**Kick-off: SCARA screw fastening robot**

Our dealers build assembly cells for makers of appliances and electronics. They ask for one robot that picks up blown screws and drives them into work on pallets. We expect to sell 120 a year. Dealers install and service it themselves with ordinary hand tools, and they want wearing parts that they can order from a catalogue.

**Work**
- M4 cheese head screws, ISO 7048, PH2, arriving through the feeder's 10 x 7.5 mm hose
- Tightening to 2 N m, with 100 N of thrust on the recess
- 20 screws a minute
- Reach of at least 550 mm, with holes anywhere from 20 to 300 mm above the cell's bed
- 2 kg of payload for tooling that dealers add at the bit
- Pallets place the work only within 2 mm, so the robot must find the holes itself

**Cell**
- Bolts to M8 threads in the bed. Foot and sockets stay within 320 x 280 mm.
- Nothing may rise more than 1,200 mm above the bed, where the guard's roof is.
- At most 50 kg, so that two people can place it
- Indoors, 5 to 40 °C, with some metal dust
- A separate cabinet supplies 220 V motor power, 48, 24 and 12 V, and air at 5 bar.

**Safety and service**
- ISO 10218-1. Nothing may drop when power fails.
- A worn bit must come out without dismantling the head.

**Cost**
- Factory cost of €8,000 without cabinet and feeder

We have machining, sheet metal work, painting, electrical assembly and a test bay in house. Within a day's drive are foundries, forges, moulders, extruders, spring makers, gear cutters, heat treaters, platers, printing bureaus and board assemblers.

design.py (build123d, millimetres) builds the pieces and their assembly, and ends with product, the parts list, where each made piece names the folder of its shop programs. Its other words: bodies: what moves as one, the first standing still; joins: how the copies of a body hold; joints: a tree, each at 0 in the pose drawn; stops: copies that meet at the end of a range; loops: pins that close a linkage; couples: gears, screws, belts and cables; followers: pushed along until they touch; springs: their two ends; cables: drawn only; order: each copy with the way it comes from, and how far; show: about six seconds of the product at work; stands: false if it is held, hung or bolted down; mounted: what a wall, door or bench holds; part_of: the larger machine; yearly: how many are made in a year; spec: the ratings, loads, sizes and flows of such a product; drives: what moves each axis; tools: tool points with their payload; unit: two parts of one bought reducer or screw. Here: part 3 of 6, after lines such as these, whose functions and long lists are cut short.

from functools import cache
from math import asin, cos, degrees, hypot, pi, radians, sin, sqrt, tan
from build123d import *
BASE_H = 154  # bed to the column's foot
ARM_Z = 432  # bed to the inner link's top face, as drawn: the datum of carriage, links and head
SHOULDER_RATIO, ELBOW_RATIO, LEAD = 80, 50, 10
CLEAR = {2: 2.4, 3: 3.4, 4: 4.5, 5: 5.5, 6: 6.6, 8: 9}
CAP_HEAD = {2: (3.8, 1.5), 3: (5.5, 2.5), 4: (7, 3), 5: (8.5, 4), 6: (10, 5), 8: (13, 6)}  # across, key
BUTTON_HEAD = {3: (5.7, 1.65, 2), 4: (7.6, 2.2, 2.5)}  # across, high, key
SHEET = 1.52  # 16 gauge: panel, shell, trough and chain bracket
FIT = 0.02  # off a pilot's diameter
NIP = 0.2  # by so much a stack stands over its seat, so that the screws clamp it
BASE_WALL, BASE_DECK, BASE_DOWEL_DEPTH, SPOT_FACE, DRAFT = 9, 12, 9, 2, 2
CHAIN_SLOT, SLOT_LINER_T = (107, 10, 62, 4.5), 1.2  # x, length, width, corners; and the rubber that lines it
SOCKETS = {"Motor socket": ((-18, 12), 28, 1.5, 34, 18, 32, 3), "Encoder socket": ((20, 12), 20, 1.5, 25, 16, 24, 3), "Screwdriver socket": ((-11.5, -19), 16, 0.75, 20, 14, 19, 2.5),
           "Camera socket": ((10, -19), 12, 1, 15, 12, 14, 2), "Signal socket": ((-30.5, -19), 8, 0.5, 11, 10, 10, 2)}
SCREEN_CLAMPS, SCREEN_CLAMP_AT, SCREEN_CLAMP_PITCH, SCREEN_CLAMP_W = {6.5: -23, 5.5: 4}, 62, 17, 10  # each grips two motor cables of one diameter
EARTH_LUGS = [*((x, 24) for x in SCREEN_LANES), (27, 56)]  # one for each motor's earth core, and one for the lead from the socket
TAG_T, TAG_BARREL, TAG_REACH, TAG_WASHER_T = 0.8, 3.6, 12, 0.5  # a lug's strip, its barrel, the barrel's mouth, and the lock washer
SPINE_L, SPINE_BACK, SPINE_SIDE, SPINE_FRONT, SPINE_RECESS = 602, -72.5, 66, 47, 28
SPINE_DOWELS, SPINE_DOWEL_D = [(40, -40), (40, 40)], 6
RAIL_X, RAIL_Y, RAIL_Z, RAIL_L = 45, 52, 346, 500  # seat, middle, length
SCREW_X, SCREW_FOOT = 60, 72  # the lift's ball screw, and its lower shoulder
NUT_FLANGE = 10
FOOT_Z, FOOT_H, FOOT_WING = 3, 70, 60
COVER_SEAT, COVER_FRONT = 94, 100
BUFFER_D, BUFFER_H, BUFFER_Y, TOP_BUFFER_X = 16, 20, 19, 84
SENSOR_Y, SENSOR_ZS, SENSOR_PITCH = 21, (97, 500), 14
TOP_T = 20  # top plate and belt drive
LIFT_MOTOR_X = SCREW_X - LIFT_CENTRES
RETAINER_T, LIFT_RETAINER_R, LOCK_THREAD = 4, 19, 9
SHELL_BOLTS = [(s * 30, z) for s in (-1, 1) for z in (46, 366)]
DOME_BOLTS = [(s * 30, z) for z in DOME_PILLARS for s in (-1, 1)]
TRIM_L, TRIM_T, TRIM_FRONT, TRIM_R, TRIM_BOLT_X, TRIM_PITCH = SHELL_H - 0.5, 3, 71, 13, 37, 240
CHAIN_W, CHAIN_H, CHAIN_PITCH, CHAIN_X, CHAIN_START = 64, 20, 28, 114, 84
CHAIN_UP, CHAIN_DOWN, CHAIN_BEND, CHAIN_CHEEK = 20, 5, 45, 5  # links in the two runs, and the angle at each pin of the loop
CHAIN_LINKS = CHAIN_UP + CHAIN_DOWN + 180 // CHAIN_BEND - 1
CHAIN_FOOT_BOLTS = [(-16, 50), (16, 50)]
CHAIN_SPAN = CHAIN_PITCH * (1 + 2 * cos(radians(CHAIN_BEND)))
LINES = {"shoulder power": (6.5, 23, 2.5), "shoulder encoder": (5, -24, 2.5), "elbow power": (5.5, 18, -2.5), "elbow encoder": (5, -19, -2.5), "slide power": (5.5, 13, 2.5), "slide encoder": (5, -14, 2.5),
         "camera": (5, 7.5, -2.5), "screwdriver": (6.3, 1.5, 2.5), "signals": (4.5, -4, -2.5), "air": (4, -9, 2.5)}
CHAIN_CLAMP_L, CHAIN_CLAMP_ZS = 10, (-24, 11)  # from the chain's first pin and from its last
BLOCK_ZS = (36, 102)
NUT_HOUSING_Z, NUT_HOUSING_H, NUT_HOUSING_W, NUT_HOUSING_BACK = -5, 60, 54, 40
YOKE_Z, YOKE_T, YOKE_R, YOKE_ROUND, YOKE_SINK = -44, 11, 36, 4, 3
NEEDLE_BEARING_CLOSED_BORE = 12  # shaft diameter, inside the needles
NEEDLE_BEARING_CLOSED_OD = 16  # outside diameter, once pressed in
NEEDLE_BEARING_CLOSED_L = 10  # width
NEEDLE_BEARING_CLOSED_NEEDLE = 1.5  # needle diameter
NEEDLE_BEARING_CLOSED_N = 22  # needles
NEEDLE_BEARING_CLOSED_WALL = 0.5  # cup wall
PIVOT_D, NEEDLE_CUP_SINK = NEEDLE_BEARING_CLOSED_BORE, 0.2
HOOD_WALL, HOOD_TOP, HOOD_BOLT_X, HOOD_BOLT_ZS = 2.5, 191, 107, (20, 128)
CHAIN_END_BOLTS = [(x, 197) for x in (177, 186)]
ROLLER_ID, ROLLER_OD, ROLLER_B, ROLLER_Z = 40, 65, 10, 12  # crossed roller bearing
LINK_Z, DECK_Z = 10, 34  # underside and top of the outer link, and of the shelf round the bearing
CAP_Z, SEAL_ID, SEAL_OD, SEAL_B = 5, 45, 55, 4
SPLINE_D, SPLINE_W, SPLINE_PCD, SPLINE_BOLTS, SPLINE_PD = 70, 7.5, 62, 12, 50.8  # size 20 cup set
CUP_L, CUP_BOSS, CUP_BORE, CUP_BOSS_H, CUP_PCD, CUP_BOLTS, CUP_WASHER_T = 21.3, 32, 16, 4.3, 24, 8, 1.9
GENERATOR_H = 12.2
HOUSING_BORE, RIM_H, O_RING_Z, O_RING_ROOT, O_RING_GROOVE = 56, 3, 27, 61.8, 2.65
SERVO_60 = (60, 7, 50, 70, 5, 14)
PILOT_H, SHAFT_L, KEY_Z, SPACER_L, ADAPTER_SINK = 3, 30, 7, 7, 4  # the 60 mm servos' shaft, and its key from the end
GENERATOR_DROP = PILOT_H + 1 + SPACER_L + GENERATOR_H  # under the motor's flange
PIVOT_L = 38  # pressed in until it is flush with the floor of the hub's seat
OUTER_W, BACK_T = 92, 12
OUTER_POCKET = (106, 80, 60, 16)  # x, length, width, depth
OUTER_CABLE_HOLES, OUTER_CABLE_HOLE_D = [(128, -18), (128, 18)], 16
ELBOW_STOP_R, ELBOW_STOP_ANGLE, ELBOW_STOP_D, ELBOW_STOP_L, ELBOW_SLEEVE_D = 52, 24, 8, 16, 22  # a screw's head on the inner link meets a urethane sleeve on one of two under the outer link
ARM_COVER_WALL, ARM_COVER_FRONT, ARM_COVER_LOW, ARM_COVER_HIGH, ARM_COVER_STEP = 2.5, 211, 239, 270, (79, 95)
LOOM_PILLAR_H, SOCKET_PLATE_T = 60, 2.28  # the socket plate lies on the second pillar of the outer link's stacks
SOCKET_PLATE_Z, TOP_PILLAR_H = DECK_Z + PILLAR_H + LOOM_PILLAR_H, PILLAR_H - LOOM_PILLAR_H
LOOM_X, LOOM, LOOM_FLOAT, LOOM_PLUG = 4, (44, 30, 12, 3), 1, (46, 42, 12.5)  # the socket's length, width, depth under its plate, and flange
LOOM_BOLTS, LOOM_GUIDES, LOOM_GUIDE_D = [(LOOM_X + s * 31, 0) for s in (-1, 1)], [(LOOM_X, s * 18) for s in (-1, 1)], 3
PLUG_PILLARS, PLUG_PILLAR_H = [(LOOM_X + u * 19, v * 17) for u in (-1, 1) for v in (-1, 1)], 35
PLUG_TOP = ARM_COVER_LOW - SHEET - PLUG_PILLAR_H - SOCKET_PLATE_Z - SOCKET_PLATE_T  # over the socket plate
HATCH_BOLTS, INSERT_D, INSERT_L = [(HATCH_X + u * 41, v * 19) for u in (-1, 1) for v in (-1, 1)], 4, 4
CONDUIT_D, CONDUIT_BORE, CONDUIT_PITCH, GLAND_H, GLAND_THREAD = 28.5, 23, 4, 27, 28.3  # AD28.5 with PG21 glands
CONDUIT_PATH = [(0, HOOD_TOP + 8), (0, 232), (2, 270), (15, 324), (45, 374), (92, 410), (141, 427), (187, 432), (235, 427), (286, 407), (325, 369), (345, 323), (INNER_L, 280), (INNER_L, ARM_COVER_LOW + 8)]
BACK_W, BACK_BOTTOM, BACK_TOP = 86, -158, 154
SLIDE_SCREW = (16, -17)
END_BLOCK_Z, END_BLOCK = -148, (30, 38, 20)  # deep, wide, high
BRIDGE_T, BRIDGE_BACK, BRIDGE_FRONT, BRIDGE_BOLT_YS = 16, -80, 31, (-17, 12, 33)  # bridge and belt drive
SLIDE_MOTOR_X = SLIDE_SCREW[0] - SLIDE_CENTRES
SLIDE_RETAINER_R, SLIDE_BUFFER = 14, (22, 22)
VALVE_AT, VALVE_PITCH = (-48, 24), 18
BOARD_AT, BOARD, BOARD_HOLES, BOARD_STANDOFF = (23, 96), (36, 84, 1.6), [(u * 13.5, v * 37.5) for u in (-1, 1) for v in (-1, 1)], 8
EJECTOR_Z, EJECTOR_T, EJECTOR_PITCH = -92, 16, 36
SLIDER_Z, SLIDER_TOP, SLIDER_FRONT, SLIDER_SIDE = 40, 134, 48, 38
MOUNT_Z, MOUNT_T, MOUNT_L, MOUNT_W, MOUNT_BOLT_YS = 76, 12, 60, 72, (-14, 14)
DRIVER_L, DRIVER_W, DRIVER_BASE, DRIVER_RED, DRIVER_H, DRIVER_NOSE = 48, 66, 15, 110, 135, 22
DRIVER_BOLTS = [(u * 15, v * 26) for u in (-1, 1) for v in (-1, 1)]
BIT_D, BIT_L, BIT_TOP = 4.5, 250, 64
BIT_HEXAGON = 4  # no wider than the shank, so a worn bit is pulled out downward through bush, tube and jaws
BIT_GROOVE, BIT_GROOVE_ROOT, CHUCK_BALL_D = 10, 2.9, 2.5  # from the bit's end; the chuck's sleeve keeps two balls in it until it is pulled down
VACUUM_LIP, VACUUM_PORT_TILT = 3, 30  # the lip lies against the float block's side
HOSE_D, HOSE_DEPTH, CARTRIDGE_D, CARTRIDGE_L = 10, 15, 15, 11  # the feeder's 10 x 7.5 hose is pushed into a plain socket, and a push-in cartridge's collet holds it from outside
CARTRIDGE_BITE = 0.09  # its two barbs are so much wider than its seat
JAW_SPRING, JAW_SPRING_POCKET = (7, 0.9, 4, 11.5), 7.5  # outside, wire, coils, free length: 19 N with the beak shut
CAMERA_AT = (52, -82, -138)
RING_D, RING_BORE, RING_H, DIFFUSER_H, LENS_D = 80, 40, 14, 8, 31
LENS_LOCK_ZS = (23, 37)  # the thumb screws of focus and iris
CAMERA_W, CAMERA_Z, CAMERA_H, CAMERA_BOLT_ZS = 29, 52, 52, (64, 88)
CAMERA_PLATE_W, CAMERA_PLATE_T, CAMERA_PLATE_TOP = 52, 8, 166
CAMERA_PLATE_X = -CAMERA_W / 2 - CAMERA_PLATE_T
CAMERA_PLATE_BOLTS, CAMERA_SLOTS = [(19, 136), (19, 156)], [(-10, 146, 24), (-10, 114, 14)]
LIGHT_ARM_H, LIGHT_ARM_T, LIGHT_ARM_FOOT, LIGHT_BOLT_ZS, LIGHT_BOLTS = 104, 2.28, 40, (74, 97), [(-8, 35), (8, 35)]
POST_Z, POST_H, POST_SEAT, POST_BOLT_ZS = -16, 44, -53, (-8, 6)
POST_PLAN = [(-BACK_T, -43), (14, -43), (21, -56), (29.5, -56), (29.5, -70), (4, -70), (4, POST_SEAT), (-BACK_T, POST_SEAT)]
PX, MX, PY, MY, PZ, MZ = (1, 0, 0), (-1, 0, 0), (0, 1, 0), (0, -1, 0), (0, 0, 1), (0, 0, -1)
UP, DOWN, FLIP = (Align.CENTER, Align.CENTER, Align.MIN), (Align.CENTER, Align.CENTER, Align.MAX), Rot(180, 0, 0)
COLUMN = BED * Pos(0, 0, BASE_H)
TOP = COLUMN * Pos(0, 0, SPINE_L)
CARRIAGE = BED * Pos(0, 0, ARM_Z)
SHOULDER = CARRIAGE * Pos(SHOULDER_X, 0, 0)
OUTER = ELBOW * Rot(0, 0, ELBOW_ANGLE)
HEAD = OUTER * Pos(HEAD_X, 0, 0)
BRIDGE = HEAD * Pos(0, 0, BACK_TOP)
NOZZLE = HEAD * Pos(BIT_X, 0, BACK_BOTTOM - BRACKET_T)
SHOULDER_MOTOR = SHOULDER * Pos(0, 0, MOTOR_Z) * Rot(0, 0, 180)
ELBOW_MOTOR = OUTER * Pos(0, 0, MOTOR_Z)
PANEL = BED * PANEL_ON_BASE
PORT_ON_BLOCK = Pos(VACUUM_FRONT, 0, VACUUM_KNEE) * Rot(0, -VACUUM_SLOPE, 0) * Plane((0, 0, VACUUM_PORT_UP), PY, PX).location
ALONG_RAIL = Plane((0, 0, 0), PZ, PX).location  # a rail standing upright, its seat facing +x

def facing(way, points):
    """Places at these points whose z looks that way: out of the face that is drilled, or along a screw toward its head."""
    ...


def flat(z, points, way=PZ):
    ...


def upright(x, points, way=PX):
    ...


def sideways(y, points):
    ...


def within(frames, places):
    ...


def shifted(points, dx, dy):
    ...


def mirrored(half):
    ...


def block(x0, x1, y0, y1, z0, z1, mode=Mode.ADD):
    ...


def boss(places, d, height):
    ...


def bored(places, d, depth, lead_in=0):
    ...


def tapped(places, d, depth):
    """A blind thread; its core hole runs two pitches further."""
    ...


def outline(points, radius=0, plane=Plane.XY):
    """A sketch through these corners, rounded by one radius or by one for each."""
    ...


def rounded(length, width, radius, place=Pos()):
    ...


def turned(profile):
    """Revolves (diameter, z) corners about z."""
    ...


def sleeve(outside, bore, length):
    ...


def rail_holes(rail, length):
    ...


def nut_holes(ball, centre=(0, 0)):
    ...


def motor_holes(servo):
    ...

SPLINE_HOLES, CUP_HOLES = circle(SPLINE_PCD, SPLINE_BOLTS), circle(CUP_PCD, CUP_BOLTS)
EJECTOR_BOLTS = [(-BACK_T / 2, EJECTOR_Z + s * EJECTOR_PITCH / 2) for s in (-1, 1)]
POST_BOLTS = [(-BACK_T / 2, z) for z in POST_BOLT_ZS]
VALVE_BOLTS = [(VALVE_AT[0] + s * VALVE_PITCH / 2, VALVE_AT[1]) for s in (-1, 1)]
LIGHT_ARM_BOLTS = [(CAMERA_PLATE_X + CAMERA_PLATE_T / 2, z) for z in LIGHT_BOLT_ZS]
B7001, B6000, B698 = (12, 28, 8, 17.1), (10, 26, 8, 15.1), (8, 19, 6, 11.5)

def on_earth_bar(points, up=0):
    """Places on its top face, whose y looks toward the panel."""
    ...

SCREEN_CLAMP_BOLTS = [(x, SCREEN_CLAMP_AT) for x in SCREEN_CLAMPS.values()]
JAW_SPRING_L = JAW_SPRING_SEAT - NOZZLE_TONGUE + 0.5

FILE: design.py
def make_jaw_spring():
    return sleeve(JAW_SPRING[0], JAW_SPRING[0] - 2 * JAW_SPRING[1], JAW_SPRING_L)


def make_camera_post():
    with BuildPart() as post:
        extrude(outline(POST_PLAN, [0, 3, 8, 0, 0, 1, 6, 1], Plane.XY.offset(POST_Z)), POST_H, dir=PZ)
        bored(sideways(POST_SEAT, POST_BOLTS), CLEAR[4], -POST_SEAT - BACK_W / 2)
        tapped(upright(CAMERA_AT[0] + CAMERA_PLATE_X, shifted(CAMERA_PLATE_BOLTS, *CAMERA_AT[1:])), 4, 10)
    return post.part


def make_camera_plate():
    face = Plane.YZ.offset(CAMERA_PLATE_X)
    with BuildPart() as plate:
        extrude(rounded(CAMERA_PLATE_W, CAMERA_PLATE_TOP - CAMERA_Z, 3, face.location * Pos(0, (CAMERA_PLATE_TOP + CAMERA_Z) / 2)), CAMERA_PLATE_T)
        with BuildSketch(face):
            for y, z, length in CAMERA_SLOTS:
                with Locations((y, z)):
                    SlotOverall(length, 11, rotation=90)
        extrude(amount=CAMERA_PLATE_T, mode=Mode.SUBTRACT)
        bored(upright(-CAMERA_W / 2, CAMERA_PLATE_BOLTS), CLEAR[4], CAMERA_PLATE_T)
        bored(upright(-CAMERA_W / 2, [(0, z) for z in CAMERA_BOLT_ZS]), CLEAR[3], CAMERA_PLATE_T)
        for s in (-1, 1):
            tapped(sideways(s * CAMERA_PLATE_W / 2, LIGHT_ARM_BOLTS), 3, 8)
    return plate.part


LIGHT_ARM_SIDE = [(CAMERA_PLATE_X - 1, 0), (16, 0), (16, 10), (CAMERA_PLATE_X + 13, LIGHT_ARM_H), (CAMERA_PLATE_X - 1, LIGHT_ARM_H)]


def light_arm(side):
    y, t = CAMERA_PLATE_W / 2, LIGHT_ARM_T
    section = [(y, 0), (LIGHT_ARM_FOOT, 0), (LIGHT_ARM_FOOT, t), (y + t, t), (y + t, LIGHT_ARM_H), (y, LIGHT_ARM_H)]
    with BuildPart() as arm:
        extrude(outline([(side * u, v) for u, v in section], [2 * t, 0, 0, t, 0, 0], Plane.YZ), 30, both=True)
        extrude(outline(LIGHT_ARM_SIDE, [0, 0, 0, 3, 3], Plane.XZ), LIGHT_ARM_FOOT, both=True, mode=Mode.INTERSECT)
        bored(sideways(side * (y + t), LIGHT_ARM_BOLTS), CLEAR[3], t)
        bored(flat(t, [(u, side * v) for u, v in LIGHT_BOLTS]), CLEAR[3], t)
    return arm.part


def make_inner_light_arm():
    return light_arm(1)


def make_outer_light_arm():
    return light_arm(-1)


def make_io_board():
    with BuildPart() as board:
        extrude(rounded(*BOARD[:2], 2), BOARD[2])
        bored(flat(BOARD[2], BOARD_HOLES), 3.2, BOARD[2])
    return board.part


# ================================================================ bought pieces, drawn simply
def hexagon(across, z, height, mode=Mode.ADD):
    with BuildSketch(Plane.XY.offset(z)) as sketch:
        RegularPolygon(across / 2, 6, major_radius=False)
    extrude(sketch.sketch, height, mode=mode)


@cache
def make_screw(standard, d, length):
    with BuildPart() as screw:
        shank = [(0, -length), (0.78 * d, -length), (d, 0.12 * d - length), (d, 0)]
        if standard == "ISO4762":
            across, key = CAP_HEAD[d]
            turned([*shank, (across, 0), (across, 0.9 * d), (0.9 * across, d), (0, d)])
            hexagon(key, d, -0.55 * d, Mode.SUBTRACT)
        elif standard == "ISO7380":
            across, high, key = BUTTON_HEAD[d]
            turned([*shank, (across, 0), (across, 0.15 * high), (0.9 * across, 0.42 * high), (0.7 * across, 0.75 * high), (0.45 * across, high), (0, high)])
            hexagon(key, high, -0.6 * high, Mode.SUBTRACT)
        else:
            turned([*shank, (0, 0)])
            hexagon(d / 2, 0, -d / 2, Mode.SUBTRACT)
    return screw.part


def make_nut(d, across, height):
    with BuildPart() as nut:
        hexagon(across, 0, height)
        bored([Pos(0, 0, height)], d, height)
    return nut.part


def make_insert():
    with BuildPart() as insert:
        turned([(3, -INSERT_L), (INSERT_D, -INSERT_L), (INSERT_D, 0), (3, 0)])
    return insert.part


def make_dowel(d, length):
    with BuildPart() as pin:
        turned([(0, 0), (0.8 * d, 0), (d, 0.1 * d), (d, length - 0.1 * d), (0.8 * d, length), (0, length)])
    return pin.part


def make_inner_ring(bearing):
    return sleeve(bearing[3], bearing[0], bearing[2])


def make_outer_ring(bearing):
    _, outside, width, inner = bearing
    shield = outside - 0.4 * (outside - inner)
    with BuildPart() as ring:
        turned([(inner + 0.2, 0.3), (shield, 0.3), (shield, 0), (outside, 0), (outside, width), (shield, width), (shield, width - 0.3), (inner + 0.2, width - 0.3)])
    return ring.part


ROLLER = (ROLLER_ID, ROLLER_OD, ROLLER_B, 49)


def make_needle_bearing_closed_cup():
    with BuildPart() as cup:
        Cylinder(NEEDLE_BEARING_CLOSED_OD / 2, NEEDLE_BEARING_CLOSED_L)
        fillet(cup.edges().filter_by(GeomType.CIRCLE), 0.8 * NEEDLE_BEARING_CLOSED_WALL)  # drawn and rolled over
        Cylinder(NEEDLE_BEARING_CLOSED_OD / 2 - NEEDLE_BEARING_CLOSED_WALL, NEEDLE_BEARING_CLOSED_L - 2 * NEEDLE_BEARING_CLOSED_WALL, mode=Mode.SUBTRACT)
        Cylinder(NEEDLE_BEARING_CLOSED_BORE / 2 + 0.2 * NEEDLE_BEARING_CLOSED_NEEDLE, NEEDLE_BEARING_CLOSED_L / 2, align=(Align.CENTER, Align.CENTER, Align.MIN), mode=Mode.SUBTRACT)  # open at the top alone
    return Pos(0, 0, NEEDLE_BEARING_CLOSED_L / 2) * cup.part


def make_needle_bearing_closed_needles():
    middle, room = (NEEDLE_BEARING_CLOSED_BORE + NEEDLE_BEARING_CLOSED_NEEDLE) / 2, NEEDLE_BEARING_CLOSED_L - 2 * NEEDLE_BEARING_CLOSED_WALL
    with BuildPart() as needles:
        Cylinder(middle + 0.25 * NEEDLE_BEARING_CLOSED_NEEDLE, room - 0.2)  # the cage
        Cylinder(middle - 0.2 * NEEDLE_BEARING_CLOSED_NEEDLE, room, mode=Mode.SUBTRACT)
        with PolarLocations(middle, NEEDLE_BEARING_CLOSED_N):
            Cylinder(NEEDLE_BEARING_CLOSED_NEEDLE / 2 - 0.01, room - 0.4 * NEEDLE_BEARING_CLOSED_NEEDLE - 0.6)
    return Pos(0, 0, NEEDLE_BEARING_CLOSED_L / 2) * needles.part


def make_pivot_pin():
    with BuildPart() as pin:
        Cylinder(PIVOT_D / 2, PIVOT_L, align=UP)
        chamfer(pin.edges().filter_by(GeomType.CIRCLE), 0.5)
    return pin.part


def make_rail(rail, length):
    width, height, _, screw, head, sink = rail[:6]
    with BuildPart() as bar:
        block(-length / 2, length / 2, -width / 2, width / 2, 0, height)
        for s in (-1, 1):  # ball tracks
            block(-length / 2, length / 2, s * (width / 2 - 1.2), s * width, 0.5 * height, 0.8 * height, Mode.SUBTRACT)
        holes = flat(height, [(x, 0) for x in rail_holes(rail, length)])
        bored(holes, screw + 0.5, height)
        bored(holes, head, sink)
    return bar.part


def block_threads(rail):
    return flat(rail[6], [(u * rail[10] / 2, v * rail[11] / 2) for u in (-1, 1) for v in (-1, 1)])


def make_rail_block(rail):
    width, height, _, screw, _, _, top, under, wide, long, _, _, deep = rail
    with BuildPart() as carriage:
        block(-0.32 * long, 0.32 * long, -wide / 2, wide / 2, under, top)
        block(-long / 2, long / 2, 0.5 - wide / 2, wide / 2 - 0.5, under, top - 0.5)  # end caps with wipers
        block(-long, long, -width / 2 - 0.03, width / 2 + 0.03, 0, height + 0.3, Mode.SUBTRACT)
        for s in (-1, 1):  # the rows of balls
            block(-0.32 * long, 0.32 * long, s * (width / 2 - 1.15), s * (width / 2 + 1), 0.5 * height + 0.03, 0.8 * height - 0.03)
        bored(block_threads(rail), screw, deep)
    return carriage.part


# Parallel keys: side, length, depth in the shaft.
KEY_5, KEY_3, KEY_3_SHORT, KEY_2 = (5, 12, 3), (3, 16, 1.8), (3, 12, 1.8), (2, 12, 1.2)
SLIDE_SHAFT_L, SLIDE_KEY_Z = 25, 2  # the 40 mm servo's shaft, and its key from the end


def keyway(d, key, z0, z1):
    block(-key[0] / 2, key[0] / 2, d / 2 - key[2], d, z0, z1, Mode.SUBTRACT)


def hub_keyway(d, key, length):
    block(-key[0] / 2, key[0] / 2, 0, d / 2 + key[0] - key[2] + 0.2, 0, length, Mode.SUBTRACT)


def make_ball_screw(ball, thread, low, high, drive, drive_length, key):
    """From its lower shoulder up: the track, the fixed bearings' journal, the lock nut's thread and the drive end. Below: the floating bearing's journal with a circlip groove."""
    d, groove, fixed = ball[0], low[0] - 0.4, thread + 2 * high[2] + LOCK_THREAD
    track = [corner for k in range(1, int(thread // (LEAD / 2))) for corner in ((d, k * LEAD / 2 - 1.3), (d - 2.4, k * LEAD / 2), (d, k * LEAD / 2 + 1.3))]  # two starts, drawn as rings
    with BuildPart() as screw:
        turned([(0, -low[2] - 3), (low[0], -low[2] - 3), (low[0], -low[2] - 1.1), (groove, -low[2] - 1.1), (groove, -low[2]), (low[0], -low[2]), (low[0], 0), (d, 0), *track, (d, thread),
                (high[0], thread), (high[0], fixed), (drive, fixed), (drive, fixed + drive_length), (0, fixed + drive_length)])
        keyway(drive, key, fixed + 3, fixed + 3 + key[1])
    return screw.part


def make_ball_nut(ball):
    d, body, length, flange, flats, _, bolt, _ = ball
    with BuildPart() as nut:
        turned([(d + 0.1, NUT_FLANGE - length), (body - FIT, NUT_FLANGE - length), (body - FIT, 0), (flange, 0), (flange, NUT_FLANGE), (d + 0.1, NUT_FLANGE)])
        block(-flats / 2, flats / 2, -flange, flange, -length, length, Mode.INTERSECT)
        bored(flat(NUT_FLANGE, nut_holes(ball)), bolt + 0.5, NUT_FLANGE)
    return nut.part


def make_circlip(shaft, thickness):
    with BuildPart() as clip:
        turned([(shaft - 0.4, 0), (shaft + 3.4, 0), (shaft + 3.4, thickness), (shaft - 0.4, thickness)])
        block(0, shaft, -0.6, 0.6, 0, thickness, Mode.SUBTRACT)
    return clip.part


def make_round_nut(d, outside, height):
    with BuildPart() as nut:
        turned([(d, 0), (outside, 0), (outside, height), (d, height)])
        with PolarLocations(outside / 2, 4):
            Box(1.6, 2, 2 * height, mode=Mode.SUBTRACT)
    return nut.part


def servo_sockets(servo, length):
    """Where the power plug and the encoder plug stand on the motor's side."""
    return [(servo[0] / 2, 0, length - up) for up in (38, 14)]


def make_servo_case(servo, length):
    side, flange, pilot, pcd, bolt, shaft = servo
    with BuildPart() as case:
        extrude(rounded(side, side, side / 8), length - 26)
        with BuildSketch(Plane.XY.offset(flange)):  # room for the flange screws and their key
            with PolarLocations(pcd / 2 + 5 - bolt, 4, 45):
                Rectangle(10, side)
        extrude(amount=length, mode=Mode.SUBTRACT)
        with BuildSketch(Plane.XY.offset(length - 26)):  # the encoder's cap
            RegularPolygon(side / 2 - 1, 8, major_radius=False, rotation=22.5)
        extrude(amount=26)
        boss([Pos(0, 0, -PILOT_H)], pilot - FIT, PILOT_H)
        for x, _, z in servo_sockets(servo, length):
            block(x - 2, x + 10, -8, 8, z - 8, z + 8)
        bored(flat(flange, motor_holes(servo)), bolt + 0.5, flange)
        bored([Pos(0, 0, -PILOT_H) * FLIP], shaft + 3.1, 14)
        bored([Pos(0, 0, -PILOT_H) * FLIP], shaft + 0.1, length - 20)
    return case.part


def make_servo_shaft(servo, length, shaft_length=SHAFT_L):
    d, collar = servo[5], -PILOT_H - 1
    with BuildPart() as shaft:
        turned([(0, -shaft_length), (d - 1, -shaft_length), (d, 0.5 - shaft_length), (d, collar), (d + 3, collar), (d + 3, 10.9), (d, 10.9), (d, length - 24), (0, length - 24)])
        if servo == SERVO_60:
            keyway(d, KEY_5, KEY_Z - shaft_length, KEY_Z + KEY_5[1] - shaft_length)
            bored([Pos(0, 0, -shaft_length) * FLIP], 5, 12)
        else:
            keyway(d, KEY_3_SHORT, SLIDE_KEY_Z - shaft_length, SLIDE_KEY_Z + KEY_3_SHORT[1] - shaft_length)
    return shaft.part


def make_key(key):
    with BuildPart() as bar:
        Box(key[0], key[0], key[1], align=(Align.CENTER, Align.MIN, Align.MIN))
    return bar.part


def make_circular_spline():
    with BuildPart() as ring:
        turned([(1.002 * SPLINE_PD, 0), (SPLINE_D - 1, 0), (SPLINE_D, 0.5), (SPLINE_D, SPLINE_W - 0.5), (SPLINE_D - 1, SPLINE_W), (1.002 * SPLINE_PD, SPLINE_W)])  # its fine teeth aren't drawn
        bored(flat(SPLINE_W, SPLINE_HOLES), 3.5, SPLINE_W)
    return ring.part


def make_flexspline():
    d, t = 0.993 * SPLINE_PD, 0.6
    with BuildPart() as cup:
        turned([(CUP_BORE, -CUP_L), (CUP_BOSS, -CUP_L), (CUP_BOSS, t / 2 - CUP_L), (d - 8 * t, t / 2 - CUP_L), (d - t, 4 * t - CUP_L), (d - t, -t), (d, 0), (d, SPLINE_W), (d - 3 * t, SPLINE_W),
                (d - 3 * t, 4.5 * t - CUP_L), (d - 9 * t, 1.5 * t - CUP_L), (CUP_BOSS, 1.5 * t - CUP_L), (CUP_BOSS, CUP_BOSS_H - CUP_L), (CUP_BORE, CUP_BOSS_H - CUP_L)])
        bored(flat(0, CUP_HOLES), CLEAR[5], CUP_L)
    return cup.part


def make_wave_generator():
    """The Oldham coupling between its hub and its plug lets it find the middle of the mesh; drawn as one."""
    d, shaft, top = 0.95 * SPLINE_PD, SERVO_60[5], SPLINE_W - 0.3
    with BuildPart() as plug:
        turned([(shaft, 0), (d, 0), (d, top), (d - 3.5, top), (d - 3.5, top - 2), (d - 9.5, top - 2), (d - 9.5, top), (23, top), (23, GENERATOR_H), (shaft, GENERATOR_H)])
        hub_keyway(shaft, KEY_5, GENERATOR_H)
    return plug.part


def make_shaft_seal():
    with BuildPart() as seal:
        turned([(SEAL_ID + 2, 0), (SEAL_OD, 0), (SEAL_OD, SEAL_B), (SEAL_OD - 2, SEAL_B), (SEAL_OD - 2, 1.2), (SEAL_ID + 3.5, 1.2), (SEAL_ID + 3, 3.4), (SEAL_ID, 3.4), (SEAL_ID, 2.8)])
    return seal.part


def make_o_ring():
    with BuildPart() as ring:
        Torus(O_RING_ROOT / 2 + 1, 1)
    return ring.part


# Toothed belts and their 20-tooth pulleys: pitch, belt width, pulley over the teeth, groove depth, groove width, flange, hub.
HTD_5M, HTD_3M = (5, 15, 30.69, 2.16, 3.2, 36, 25), (3, 9, 18.34, 1.28, 2, 22, 16)
PULLEY_TEETH, PULLEY_HUB, PULLEY_FLANGE = 20, 8, 1.5


def pulley_screws(bore, length):
    return [Rot(0, 0, a) * Pos(bore / 2 + length, 0, PULLEY_HUB / 2) * Rot(0, 90, 0) for a in (0, -90)]


def belt_middle(belt):
    return PULLEY_HUB + PULLEY_FLANGE + belt[1] / 2 + 1


def make_pulley(belt, bore, key, flanged):
    """The motor's pulley has the flanges that keep the belt. The screw's has none, so the belt slides onto it from above."""
    _, width, over, depth, groove, flange, hub = belt
    rim, top = PULLEY_FLANGE * flanged, PULLEY_HUB + 2 * PULLEY_FLANGE + width + 2
    with BuildPart() as pulley:
        turned([(bore, 0), (hub, 0), (hub, PULLEY_HUB), (over, PULLEY_HUB), (over, top), (bore, top)])
        with BuildSketch(Plane.XY.offset(PULLEY_HUB + rim)):
            with PolarLocations(over / 2, PULLEY_TEETH):
                SlotOverall(2 * depth, groove)
        extrude(amount=top - PULLEY_HUB - 2 * rim, mode=Mode.SUBTRACT)
        for z in (PULLEY_HUB, top - rim) if flanged else ():
            turned([(bore, z), (flange, z), (flange, z + rim), (bore, z + rim)])
        bored(pulley_screws(bore, hub / 2), 4, hub / 2 + 1)
        hub_keyway(bore, key, top)
    return pulley.part


def make_belt(belt, centres):
    pitch, width, over, depth, groove = belt[:5]
    r = PULLEY_TEETH * pitch / (2 * pi)

    def point(s, out):
        """The point s along the pitch line, and out from it."""
        side, s = divmod(s % (2 * centres + 2 * pi * r), centres + pi * r)
        a = max(s - centres, 0) / r
        x, y = min(s, centres) + (r + out) * sin(a), (r + out) * cos(a)
        return (centres - x, -y) if side else (x, y)

    land, tip = over / 2 - r + 0.03, over / 2 - r - 0.8 * depth
    tooth = [(-0.48 * groove, land), (-0.25 * groove, tip), (0.25 * groove, tip), (0.48 * groove, land)]
    with BuildPart() as loop:
        with BuildSketch():
            with Locations((centres / 2, 0)):
                SlotCenterToCenter(centres, 2 * r + 0.46 * pitch)
            Polygon(*[point(k * pitch + u, out) for k in range(PULLEY_TEETH + round(2 * centres / pitch)) for u, out in tooth][::-1], align=None, mode=Mode.SUBTRACT)
        extrude(amount=width / 2, both=True)
    return loop.part


def make_buffer(height):
    with BuildPart() as buffer:
        turned([(0, -8), (5, -8), (5, 0), (BUFFER_D, 0), (BUFFER_D, height - 1), (BUFFER_D - 2, height), (0, height)])
    return buffer.part


def make_stop_sleeve():
    """Stretched over a screw's head."""
    return sleeve(ELBOW_SLEEVE_D, CAP_HEAD[ELBOW_STOP_D][0] - 0.4, ELBOW_STOP_D)


def make_limit_sensor():
    with BuildPart() as sensor:
        block(0, 10, -6, 6, -15, 15)
        bored(upright(10, [(0, s * SENSOR_PITCH / 2) for s in (-1, 1)]), 3.2, 10)
        bored(upright(10, [(0, s * SENSOR_PITCH / 2) for s in (-1, 1)]), 6, 4)
    return sensor.part


def make_standoff(d, across, length, stud):
    with BuildPart() as post:
        hexagon(across, 0, length)
        boss([FLIP], d, stud)
        bored([Pos(0, 0, length)], d, min(10, length - 1.5))
    return post.part


def make_socket(name):
    """A keyed circular panel socket, fitted from outside."""
    _, thread, _, flange, height, _, _ = SOCKETS[name]
    bore = thread - min(3, thread / 4)
    with BuildPart() as socket:
        turned([(0, -12), (thread, -12), (thread, 0), (flange, 0), (flange, 2.5), (thread, 2.5), (thread, height), (bore, height), (bore, 3), (0, 3)])
        block(-0.8, 0.8, bore / 2 - 1, bore / 2 + 0.4, 3, height)
    return socket.part


def make_socket_nut(name):
    _, thread, _, _, _, across, height = SOCKETS[name]
    return make_nut(thread, across, height)


def make_loom_socket():
    """Its insert and pins float in the flange; drawn as one."""
    length, width, under, flange = LOOM
    with BuildPart() as socket:
        extrude(rounded(length, width, 2, Pos(LOOM_X, 0, 0)), -SOCKET_PLATE_T - under)
        extrude(rounded(LOOM_BOLTS[1][0] - LOOM_BOLTS[0][0] + 8, LOOM_PLUG[1], 8, Pos(LOOM_X, 0, 0)), flange)
        extrude(rounded(length - 4, width - 4, 2, Pos(LOOM_X, 0, flange)), -8, mode=Mode.SUBTRACT)
        block(LOOM_X + length / 2 - 5, LOOM_X + length / 2 - 1, width / 2 - 5, width / 2 - 1, flange - 8, flange)  # key
        boss(flat(flange, LOOM_GUIDES), LOOM_GUIDE_D, LOOM_PLUG[2] - 3)
        with Locations(*flat(flange + LOOM_PLUG[2] - 3, LOOM_GUIDES)):
            Cone(LOOM_GUIDE_D / 2, LOOM_GUIDE_D / 2 - LOOM_FLOAT, 3, align=UP)
        bored(flat(flange, LOOM_BOLTS), 3, flange)
    return socket.part


def make_loom_plug():
    length, width, _, flange = LOOM
    with BuildPart() as plug:
        extrude(rounded(length - 4.1, width - 4.1, 2, Pos(LOOM_X, 0, flange - 7.3)), LOOM_PLUG[2])
        block(LOOM_X + length / 2 - 5.1, LOOM_X + length / 2, width / 2 - 5.1, width / 2, flange - 8, PLUG_TOP, Mode.SUBTRACT)
        extrude(rounded(*LOOM_PLUG[:2], 3, Pos(LOOM_X, 0, PLUG_TOP)), -LOOM_PLUG[2])
        bored(flat(PLUG_TOP, LOOM_GUIDES), LOOM_GUIDE_D + 0.1, LOOM_PLUG[2])
        bored(flat(PLUG_TOP, PLUG_PILLARS), 3, 8)
    return plug.part


def make_slot_liner():
    with BuildPart() as liner:
        extrude(rounded(*CHAIN_SLOT[1:]), -BASE_DECK - 2)
        extrude(rounded(*(size - 2 * SLOT_LINER_T for size in CHAIN_SLOT[1:3]), CHAIN_SLOT[3] - SLOT_LINER_T), -BASE_DECK - 2, mode=Mode.SUBTRACT)
    return liner.part


def make_earth_lug():
    with BuildPart() as lug:
        extrude(outline([(-4, 4), (4, 4), (4, -3), (1.5, -7), (-1.5, -7), (-4, -3)], [3.9, 3.9, 3, 1, 1, 3]), TAG_T, dir=PZ)
        boss(facing(PY, [(0, -TAG_REACH, TAG_BARREL / 2 + 0.1)]), TAG_BARREL, TAG_REACH / 2)
        bored([Pos(0, 0, TAG_T)], 4.3, TAG_T)
    return lug.part


def make_screen_clamp(d):
    """Its two bows squeeze the braids, which are folded back over the cables' jackets, onto the earth bar."""
    half = SCREEN_CLAMP_PITCH / 2
    with BuildPart() as clamp:
        with BuildSketch(Plane.XZ):
            Rectangle(SCREEN_CLAMP_PITCH, TAG_T, align=(Align.CENTER, Align.MIN))
            with Locations((-half, 0), (half, 0)):
                SlotCenterToCenter(d, d + 2 * TAG_T, rotation=90)
                SlotCenterToCenter(d, d, rotation=90, mode=Mode.SUBTRACT)
            Rectangle(4 * half, 2 * d, align=(Align.CENTER, Align.MIN), mode=Mode.INTERSECT)
        extrude(amount=SCREEN_CLAMP_W / 2, both=True)
        bored([Pos(0, 0, TAG_T)], CLEAR[4], TAG_T)
    return clamp.part


def make_air_inlet():
    with BuildPart() as union:
        turned([(4, -14), (12, -14), (12, 0), (15, 0), (15, 3), (11, 3), (11, 9), (6, 9), (6, 0), (3, 0), (3, -2), (4, -2)])
    return union.part


def chain_frames():
    """One for each of the chain's pins, its z along the next link: up the column, over the loop and down to the carriage."""
    frames = [Pos(CHAIN_X, 0, CHAIN_START)]
    for k in range(1, CHAIN_LINKS + 1):
        frames.append(frames[-1] * Pos(0, 0, CHAIN_PITCH) * Rot(0, CHAIN_BEND * (0 <= k - CHAIN_UP < 180 // CHAIN_BEND), 0))
    return frames


def chain_cheeks(start, end, stub, eye):
    """A pair of cheeks from start to end. At a stub only their inner half goes round the pin, at an eye the outer half."""
    r, inside = CHAIN_H / 2, CHAIN_W / 2 - CHAIN_CHEEK
    for s in (-1, 1):
        for y0, y1, own, other in ((inside, inside + 2.4, stub, eye), (inside + 2.4, inside + 2.6, None, None), (inside + 2.6, CHAIN_W / 2, eye, stub)):
            with BuildSketch(Plane.XZ.offset(-s * y0)) as layer:
                Polygon((-r, start), (r, start), (r, end), (-r, end), align=None)
                for z in {stub, eye} - {None}:
                    with Locations((0, z)):
                        if z == own:
                            Circle(r)
                        else:  # room for the next link, straight or bent
                            Circle(r + 0.2, mode=Mode.SUBTRACT)
                            Rectangle(r, 2 * r + 0.6, align=(Align.MIN, Align.CENTER), mode=Mode.SUBTRACT)
            extrude(layer.sketch, s * (y0 - y1))
        if stub is not None:
            boss(sideways(s * (inside + 2.4), [(0, stub)]), 6, 2.4)
        if eye is not None:
            bored(sideways(s * CHAIN_W / 2, [(0, eye)]), 6.2, CHAIN_CHEEK)


def make_chain_link():
    r, inside, middle = CHAIN_H / 2, CHAIN_W / 2 - CHAIN_CHEEK, CHAIN_PITCH / 2
    with BuildPart() as link:
        for x, length in ((r - 2, 13), (-r, CHAIN_PITCH - 3)):  # crossbars: narrow inside the loop, wide outside
            block(x, x + 2, 0.2 - inside, inside - 0.2, middle - length / 2, middle + length / 2)
            block(x, x + 2, -inside, inside, middle - 3, middle + 3)
        chain_cheeks(0, CHAIN_PITCH, 0, CHAIN_PITCH)
    return link.part


CHAIN_FOOT_HOLES = upright(COVER_FRONT + SHEET + 3 - CHAIN_X, shifted(CHAIN_FOOT_BOLTS, 0, -CHAIN_START))
CHAIN_END_HOLES = [(CHAIN_X + CHAIN_SPAN - x, BASE_H + CHAIN_START + (CHAIN_UP - CHAIN_DOWN) * CHAIN_PITCH - ARM_Z - z) for x, z in CHAIN_END_BOLTS]


def make_chain_foot():
    back, low = COVER_FRONT + SHEET - CHAIN_X, CHAIN_FOOT_BOLTS[0][1] - CHAIN_START - 12
    with BuildPart() as foot:
        block(back, back + 3, -CHAIN_W / 2, CHAIN_W / 2, low, -12)
        chain_cheeks(low, 0, None, 0)
        bored(CHAIN_FOOT_HOLES, CLEAR[4], 3)
    return foot.part


def make_chain_end():
    with BuildPart() as end:
        block(-CHAIN_H / 2, 2 - CHAIN_H / 2, -CHAIN_W / 2, CHAIN_W / 2, 11, 21)
        chain_cheeks(0, CHAIN_END_HOLES[0][1] + 5, 0, None)
        for s in (-1, 1):
            bored(sideways(s * CHAIN_W / 2, CHAIN_END_HOLES), 3, CHAIN_CHEEK)
    return end.part


def make_chain_clamp():
    """Strain relief: a slit rubber block, squeezed between the cheeks of an end bracket, that grips each line."""
    r, inside = CHAIN_H / 2, CHAIN_W / 2 - CHAIN_CHEEK
    with BuildPart() as clamp:
        block(2 - r, r, -inside, inside, 0, CHAIN_CLAMP_L)
        for d, lane, layer in LINES.values():
            bored([Pos(layer, lane, CHAIN_CLAMP_L)], d, CHAIN_CLAMP_L)
    return clamp.part


@cache
def conduit_line():
    points = [(x, 0, z) for x, z in CONDUIT_PATH]
    return Wire([Edge.make_line(*points[:2]), Edge.make_spline(points[1:-1], [PZ, MZ]), Edge.make_line(*points[-2:])])


def make_conduit():
    line = conduit_line()
    count = 2 * round(line.length / CONDUIT_PITCH)
    planes = [Plane(line @ (k / count), PY, line % (k / count)) for k in range(count + 1)]
    with BuildPart() as conduit:
        add(Solid.make_loft([Wire.make_circle(CONDUIT_D / 2 - 1.3 * (1 - k % 2), plane) for k, plane in enumerate(planes)], ruled=True), clean=False)
        add(Solid.make_loft([Wire.make_circle(CONDUIT_BORE / 2, plane) for plane in (planes[0].offset(-1), *planes[4:-4:6], planes[-1].offset(1))], ruled=True), clean=False, mode=Mode.SUBTRACT)
    return conduit.part


def make_gland_body():
    with BuildPart() as gland:
        turned([(CONDUIT_BORE, -10), (GLAND_THREAD, -10), (GLAND_THREAD, 0), (32, 0), (32, 5), (26.1, 5), (26.1, 2.6), (29.2, 2.6), (29.2, 0.9), (CONDUIT_BORE, 0.9)])
    return gland.part


def make_gland_swivel():
    with BuildPart() as swivel:
        turned([(CONDUIT_BORE, 1), (29, 1), (29, 2.5), (26, 2.5), (26, 5.1), (32, 5.1), (32, 10), (31, 11), (31, 13), (33, 14), (33, GLAND_H - 2), (31, GLAND_H), (CONDUIT_D + 0.05, GLAND_H), (CONDUIT_D + 0.05, 8), (CONDUIT_BORE, 8)])
        for s in (-1, 1):  # windows of its catches
            block(-4, 4, s * 15.3, s * 17, 16, 22, Mode.SUBTRACT)
    return swivel.part


def make_grommet():
    """Grips the screwdriver's lead where it leaves the gland plate."""
    bore = LINES["screwdriver"][0]
    with BuildPart() as grommet:
        turned([(bore, -SHEET - 2), (15, -SHEET - 2), (15, -SHEET), (12, -SHEET), (12, 0), (15, 0), (14, 2.5), (bore, 2.5)])
    return grommet.part


def make_camera_grommet():
    """Grips the camera's lead where it leaves the outer link."""
    hole, bore, floor = OUTER_CABLE_HOLE_D, LINES["camera"][0], DECK_Z - OUTER_POCKET[3] - LINK_Z
    with BuildPart() as grommet:
        turned([(bore, -2), (hole + 4, -2), (hole + 4, 0), (hole, 0), (hole, floor), (hole + 2, floor), (hole - 1, floor + 2), (bore, floor + 2)])
    return grommet.part


def driver_section(z):
    corners = [(DRIVER_L / 2, DRIVER_W / 2 - 3), (DRIVER_L / 2 - 3, DRIVER_W / 2), (3 - DRIVER_L / 2, DRIVER_W / 2), (-DRIVER_L / 2, DRIVER_W / 2 - 3)]
    return outline(mirrored(corners), plane=Plane.XY.offset(z))


BEZEL, DISPLAY = (54, 44, 122), (38, 63, 114)  # width, from, to


def make_driver_base():
    with BuildPart() as base:
        extrude(driver_section(0), DRIVER_BASE, dir=PZ)
        boss([FLIP], DRIVER_NOSE - 0.05, MOUNT_T)
        bored([Pos(0, 0, DRIVER_BASE)], 10.1, DRIVER_BASE + MOUNT_T)
        bored(flat(0, DRIVER_BOLTS, MZ), 4, 10)
    return base.part


def make_driver_body():
    with BuildPart() as body:
        extrude(driver_section(DRIVER_BASE), DRIVER_RED - DRIVER_BASE, dir=PZ)
        block(DRIVER_L / 2 - 2, DRIVER_L, -BEZEL[0] / 2, BEZEL[0] / 2, BEZEL[1], DRIVER_RED, Mode.SUBTRACT)
        for s in (-1, 1):  # flutes
            for x in (-14, -6):
                block(x - 2, x + 2, s * (DRIVER_W / 2 - 1.5), s * DRIVER_W, DRIVER_BASE, BEZEL[1], Mode.SUBTRACT)
        bored([Pos(0, 0, DRIVER_BASE) * FLIP], 10.1, 40)
    return body.part


def make_driver_cap():
    with BuildPart() as cap:
        extrude(driver_section(DRIVER_RED), DRIVER_H - DRIVER_RED, dir=PZ)
        chamfer(cap.faces().sort_by(Axis.Z)[-1].edges(), 1)
        block(DRIVER_L / 2 - 2, DRIVER_L / 2 + 0.6, -BEZEL[0] / 2, BEZEL[0] / 2, *BEZEL[1:])
        block(DRIVER_L / 2 - 1, DRIVER_L, -DISPLAY[0] / 2, DISPLAY[0] / 2, *DISPLAY[1:], Mode.SUBTRACT)
    return cap.part


def make_driver_display():
    with BuildPart() as glass:
        block(DRIVER_L / 2 - 1, DRIVER_L / 2 + 0.3, -DISPLAY[0] / 2, DISPLAY[0] / 2, *DISPLAY[1:])
    return glass.part


DRIVER_PLUG_H = 53


def make_driver_plug():
    with BuildPart() as plug:
        turned([(0, 0), (19, 0), (19, 3), (17, 3), (17, 5), (20, 5), (20, 15), (15, 16), (15, DRIVER_PLUG_H - 2), (13, DRIVER_PLUG_H), (0, DRIVER_PLUG_H)])
        for radius, count, low, high in ((10, 16, 6, 14), (7.5, 10, 22, DRIVER_PLUG_H - 6)):  # flutes of the coupling nut and of the shell
            with BuildSketch(Plane.XY.offset(low)):
                with PolarLocations(radius, count):
                    Rectangle(1, 1.4)
            extrude(amount=high - low, mode=Mode.SUBTRACT)
    return plug.part


def make_plug_boot():
    bore = LINES["screwdriver"][0]
    with BuildPart() as boot:
        turned([(bore, 0), (16, 0), (16, 6), (13, 8), (11, 28), (bore, 28)])
    return boot.part


CHUCK_END, CHUCK_TOP, CHUCK_NOSE, CHUCK_SLEEVE, CHUCK_PULL = -44, -30, 8, 12.5, 2.5
CHUCK_FLOOR, CHUCK_RING, CHUCK_LAND = BIT_TOP - MOUNT_Z - MOUNT_T, (10.4, 1.5), 3  # the socket's floor; the ring that seats the spring; the length of sleeve that backs the balls
CHUCK_BALL_R, CHUCK_BALL_Z = (BIT_GROOVE_ROOT + 0.1 + CHUCK_BALL_D) / 2, CHUCK_FLOOR - BIT_GROOVE
CHUCK_BALLS = [Plane((0, s * CHUCK_BALL_R, CHUCK_BALL_Z), z_dir=(0, s, 0)).location for s in (1, -1)]

def make_driver_spindle():
    ring, seat = CHUCK_RING[0], CHUCK_END + CHUCK_RING[1]
    with BuildPart() as spindle:
        turned([(0, CHUCK_END), (ring, CHUCK_END), (ring, seat), (CHUCK_NOSE, seat), (CHUCK_NOSE, CHUCK_TOP), (10, CHUCK_TOP), (10, -20), (15, -20), (15, -MOUNT_T - 0.1), (10, -MOUNT_T - 0.1),
                (10, DRIVER_BASE + 39.9), (0, DRIVER_BASE + 39.9)])
        with BuildSketch(Plane.XY.offset(-19)):  # the collar's knurl
            with PolarLocations(7.5, 24):
                Rectangle(0.8, 0.9)
        extrude(amount=6, mode=Mode.SUBTRACT)
        hexagon(BIT_HEXAGON + 0.05, CHUCK_END, CHUCK_FLOOR - CHUCK_END, Mode.SUBTRACT)  # socket for the 4 mm hexagon of DIN 3126
        with Locations(*CHUCK_BALLS):  # each hole narrows toward the socket, and keeps its ball when the bit is out
            Cylinder(CHUCK_BALL_D / 2 + 0.05, CHUCK_NOSE, align=UP, mode=Mode.SUBTRACT)
            Cone(0.8, CHUCK_BALL_D / 2 + 0.05, CHUCK_BALL_D / 2, align=DOWN, mode=Mode.SUBTRACT)
            Sphere(CHUCK_BALL_D / 2 + 0.02, mode=Mode.SUBTRACT)
    return spindle.part


def make_chuck_sleeve():
    """Its spring holds it up against the spindle's shoulder. Pulled down, it brings a recess over the balls."""
    land, recess, skirt, end = CHUCK_NOSE + 0.1, CHUCK_NOSE + 1.2, CHUCK_RING[0] + 0.2, CHUCK_END + 0.5
    low, high = CHUCK_BALL_Z - CHUCK_LAND / 2, CHUCK_BALL_Z + CHUCK_LAND / 2
    with BuildPart() as collar:
        turned([(skirt, end), (CHUCK_SLEEVE - 1, end), (CHUCK_SLEEVE, end + 1.5), (CHUCK_SLEEVE, CHUCK_TOP - 0.5), (CHUCK_SLEEVE - 1, CHUCK_TOP), (recess, CHUCK_TOP), (recess, high), (land, high - 0.6),
                (land, low), (skirt, low)])
    return collar.part


def make_chuck_spring():
    """Three coils of 0.6 wire, 11 long when free."""
    return sleeve(CHUCK_RING[0] - 0.2, CHUCK_RING[0] - 1.4, CHUCK_BALL_Z - CHUCK_LAND / 2 - CHUCK_END - CHUCK_RING[1])


def make_chuck_ball():
    with BuildPart() as ball:
        Sphere(CHUCK_BALL_D / 2)
    return ball.part


def make_bit():
    with BuildPart() as bit:
        turned([(0, -BIT_L), (1.4, -BIT_L), (BIT_D, 3.2 - BIT_L), (BIT_D, -0.5), (BIT_D - 1, 0), (0, 0)])
        with PolarLocations(BIT_HEXAGON / 2 + 1, 6, 30):  # the hexagon's flats
            Box(2, BIT_D, 24, align=DOWN, mode=Mode.SUBTRACT)
        with Locations((0, 0, -BIT_GROOVE)):
            Torus(CHUCK_BALL_R, CHUCK_BALL_R - BIT_GROOVE_ROOT / 2, mode=Mode.SUBTRACT)
        with Locations((0, 0, -BIT_L)):  # the cross
            with PolarLocations(2.6, 4, 45):
                Box(2.8, 2.8, 10, rotation=(0, 0, 45), mode=Mode.SUBTRACT)
    return bit.part


def make_hose_cartridge():
    """Body, collet and release ring, drawn as one."""
    body, crest = CARTRIDGE_D - 0.1, CARTRIDGE_D + CARTRIDGE_BITE
    barbs = [corner for z in (-7, -2) for corner in ((body, z - 2), (crest, z - 1), (crest, z), (body, z))]
    with BuildPart() as cartridge:
        turned([(HOSE_D, -CARTRIDGE_L), (body - 1, -CARTRIDGE_L), (body, 0.5 - CARTRIDGE_L), *barbs, (body, 0), (HOSE_D + 2, 0), (HOSE_D + 2, 1.5), (body, 1.5), (body, 3), (HOSE_D + 1, 3), (HOSE_D, 2.5)])
    return cartridge.part


def make_vacuum_elbow():
    with BuildPart() as elbow:
        turned([(0, -4), (5, -4), (5, 0), (9, 0), (9, 5), (10, 5), (10, 17), (0, 17)])
        boss(facing(PX, [(0, 0, 12)]), 9.6, 20)
        bored(facing(PX, [(20, 0, 12)]), 6, 13)
        bored(facing(PX, [(20, 0, 12)]), 2.5, 21)
        bored([Pos(0, 0, 12)], 2.4, 16)
    return elbow.part


EJECTOR_PORT_X, EJECTOR_PORTS = 8, (22, 4, -16)  # vacuum, silencer, vacuum switch


def make_ejector():
    with BuildPart() as ejector:
        block(-BACK_T, 18, 0, EJECTOR_T, -26, 30)
        for z, d, length in zip(EJECTOR_PORTS, (10, 16, 12), (10, 34, 11)):
            boss(sideways(EJECTOR_T, [(EJECTOR_PORT_X, z)]), d, length)
        chamfer(ejector.faces().sort_by(Axis.Y)[-1].edges(), 1.5)
        boss(upright(-BACK_T, [(EJECTOR_T / 2, 4)], MX), 10, 10)  # supply
        bored(sideways(EJECTOR_T, shifted(EJECTOR_BOLTS, 0, -EJECTOR_Z)), 3.3, EJECTOR_T)
    return ejector.part


def make_valve():
    with BuildPart() as valve:
        block(-16, 16, -8, 8, 0, 18)
        block(16, 44, -7.5, 7.5, 7, 30)  # coil
        boss(flat(18, [(0, 0)]) + upright(-16, [(0, 10)], MX), 10, 12)
        bored(flat(18, shifted(VALVE_BOLTS, -VALVE_AT[0], -VALVE_AT[1])), 3.2, 18)
    return valve.part


def make_camera():
    with BuildPart() as camera:
        extrude(rounded(CAMERA_W, CAMERA_W, 1.5, Pos(0, 0, CAMERA_Z)), CAMERA_H)
        bored([Pos(0, 0, CAMERA_Z) * FLIP], 25.4, 6)  # C-mount
        bored(upright(-CAMERA_W / 2, [(0, z) for z in CAMERA_BOLT_ZS], MX), 3, 6)
        for s in (-1, 1):  # spare mounting holes
            bored(sideways(s * CAMERA_W / 2, [(0, z) for z in CAMERA_BOLT_ZS]), 2.5, 4)
    return camera.part


def make_camera_plug():
    with BuildPart() as plug:
        extrude(rounded(10, 17, 2, Pos(0, 0, CAMERA_Z + CAMERA_H)), 14)
    return plug.part


def make_lens():
    with BuildPart() as lens:
        turned([(0, 5), (LENS_D - 5, 5), (LENS_D - 5, 2), (LENS_D, 2), (LENS_D, 14), (LENS_D - 2, 14), (LENS_D - 2, 18), (LENS_D, 18), (LENS_D, 28), (LENS_D - 2, 28), (LENS_D - 2, 32), (LENS_D, 32),
                (LENS_D, 42), (LENS_D - 3, 43), (LENS_D - 3, CAMERA_Z), (25.4, CAMERA_Z), (25.4, CAMERA_Z + 4), (0, CAMERA_Z + 4)])
        for d, length in ((2, 3), (4, 2.5)):
            boss(within(Rot(0, 0, -30), upright(LENS_D / 2 + 2 * (d > 2) - 0.5, [(0, z) for z in LENS_LOCK_ZS])), d, length)
    return lens.part


RING_HOLES = [(u, s * v) for s in (1, -1) for u, v in LIGHT_BOLTS]


def make_ring_light():
    with BuildPart() as ring:
        turned([(RING_BORE, -RING_H), (RING_D, -RING_H), (RING_D, -0.5), (RING_D - 1, 0), (RING_BORE, 0)])
        bored(flat(0, RING_HOLES), 3, 7)
    return ring.part


def make_diffuser():
    with BuildPart() as ring:
        turned([(RING_D - 16, -RING_H - DIFFUSER_H), (RING_D - 3, -RING_H - DIFFUSER_H), (RING_D, 2 - RING_H - DIFFUSER_H), (RING_D, -RING_H), (RING_BORE, -RING_H)])
    return ring.part


# ================================================================ where the repeated pieces sit
CAP, BUTTON, GRUB = "ISO4762", "ISO7380", "ISO4026"
MOTORS = (SHOULDER_MOTOR, ELBOW_MOTOR)
LIFT_SCREW, LIFT_THREAD = COLUMN * Pos(SCREW_X, 0, SCREW_FOOT), SPINE_L + TOP_T + NIP - 2 * B7001[2] - SCREW_FOOT
TOOL_SCREW, TOOL_THREAD = HEAD * Pos(*SLIDE_SCREW, END_BLOCK_Z + END_BLOCK[2]), BACK_TOP + BRIDGE_T + NIP - 2 * B698[2] - END_BLOCK_Z - END_BLOCK[2]
LIFT_JOURNAL, TOOL_JOURNAL = TOP * Pos(SCREW_X, 0, TOP_T + NIP), BRIDGE * Pos(*SLIDE_SCREW, BRIDGE_T + NIP)  # on top of the fixed bearings
LIFT_DRIVE, TOOL_DRIVE = TOP * Pos(LIFT_MOTOR_X, 0, TOP_T), BRIDGE * Pos(SLIDE_MOTOR_X, SLIDE_SCREW[1], BRIDGE_T)  # under the motor plates
LIFT_PULLEYS = [LIFT_DRIVE * Pos(0, 0, NIP + LOCK_THREAD), LIFT_JOURNAL * Pos(0, 0, LOCK_THREAD)]
TOOL_PULLEYS = [TOOL_DRIVE * Pos(0, 0, NIP + LOCK_THREAD), TOOL_JOURNAL * Pos(0, 0, LOCK_THREAD)]
LIFT_END, TOOL_END = 10, 6  # the ball screws' drive ends
LIFT_NUT, TOOL_NUT = CARRIAGE * Pos(SCREW_X, 0, NUT_HOUSING_Z + NUT_HOUSING_H), HEAD * Pos(*SLIDE_SCREW, SLIDER_TOP)
GLANDS = [SHOULDER * Pos(0, 0, HOOD_TOP), OUTER * Pos(0, 0, ARM_COVER_LOW)]
CHAIN_PINS = within(COLUMN, chain_frames())
YOKE_BEARING = SHOULDER * Pos(0, 0, YOKE_Z + YOKE_T - NEEDLE_CUP_SINK - NEEDLE_BEARING_CLOSED_L)
MOTOR_KEY, SHAFT_END = Pos(0, SERVO_60[5] / 2 - KEY_5[2], KEY_Z - SHAFT_L), -GENERATOR_DROP - SPACER_L - 2
JAWS = [NOZZLE, NOZZLE * Rot(0, 0, 180)]
VACUUM_PORT = HEAD * PORT_ON_BLOCK * Rot(0, 0, -VACUUM_PORT_TILT)
LOOM_SOCKET = OUTER * Pos(0, 0, SOCKET_PLATE_Z + SOCKET_PLATE_T)


def raised(frames, z):
    return within(frames, [Pos(0, 0, z)])


def both_sides(y, points):
    return sideways(-y, points) + sideways(y, points)


def rail_seat(rail):
    return rail[1] - rail[5]


PLACES = {
    **{name: within(PANEL, flat(SHEET, [place])) for name, (place, *_) in SOCKETS.items()},
    **{f"{name} nut": within(PANEL, flat(0, [place], MZ)) for name, (place, *_) in SOCKETS.items()},
    "Earth lug": within(PANEL, [*on_earth_bar(EARTH_LUGS[:-1]), on_earth_bar(EARTH_LUGS)[-1] * Rot(0, 0, 180)]),
    "Earth washer": within(PANEL, on_earth_bar(EARTH_LUGS, TAG_T)),
    **{name: [PANEL * place] for name, place in zip(("Large screen clamp", "Small screen clamp"), on_earth_bar(SCREEN_CLAMP_BOLTS))},
    "Spine dowel": within(COLUMN, flat(-8, SPINE_DOWELS) + flat(SPINE_L - 9, SPINE_DOWELS)),
    "Column rail": [COLUMN * Pos(RAIL_X, s * RAIL_Y, RAIL_Z) * ALONG_RAIL for s in (-1, 1)],
    "Column block": [CARRIAGE * Pos(RAIL_X, s * RAIL_Y, z) * ALONG_RAIL for z in BLOCK_ZS for s in (-1, 1)],
    "Limit sensor": [COLUMN * Pos(SPINE_RECESS, SENSOR_Y, z) for z in SENSOR_ZS],
    "Buffer": [*within(COLUMN, flat(FOOT_Z + FOOT_H, [(SCREW_X, s * BUFFER_Y) for s in (-1, 1)])), *within(TOP, flat(0, [(TOP_BUFFER_X, s * BUFFER_Y) for s in (-1, 1)], MZ)), BRIDGE * Pos(*SLIDE_BUFFER) * FLIP],
    "Thrust bearing inner": [LIFT_JOURNAL * Pos(0, 0, -k * B7001[2]) for k in (2, 1)],
    "Corner trim": [COLUMN, COLUMN * Pos(0, 0, TRIM_L) * FLIP],
    "Shell standoff": within(COLUMN, upright(SPINE_BACK, SHELL_BOLTS, MX)),
    "Lower dome pillar": within(COLUMN, upright(SPINE_BACK, DOME_BOLTS[:2], MX)),
    "Upper dome pillar": within(COLUMN, upright(SPINE_BACK, DOME_BOLTS[2:], MX)),
    "Chain link": CHAIN_PINS[:-1],
    "Chain clamp": [CHAIN_PINS[k] * Pos(0, 0, z) for k, z in zip((0, -1), CHAIN_CLAMP_ZS)],
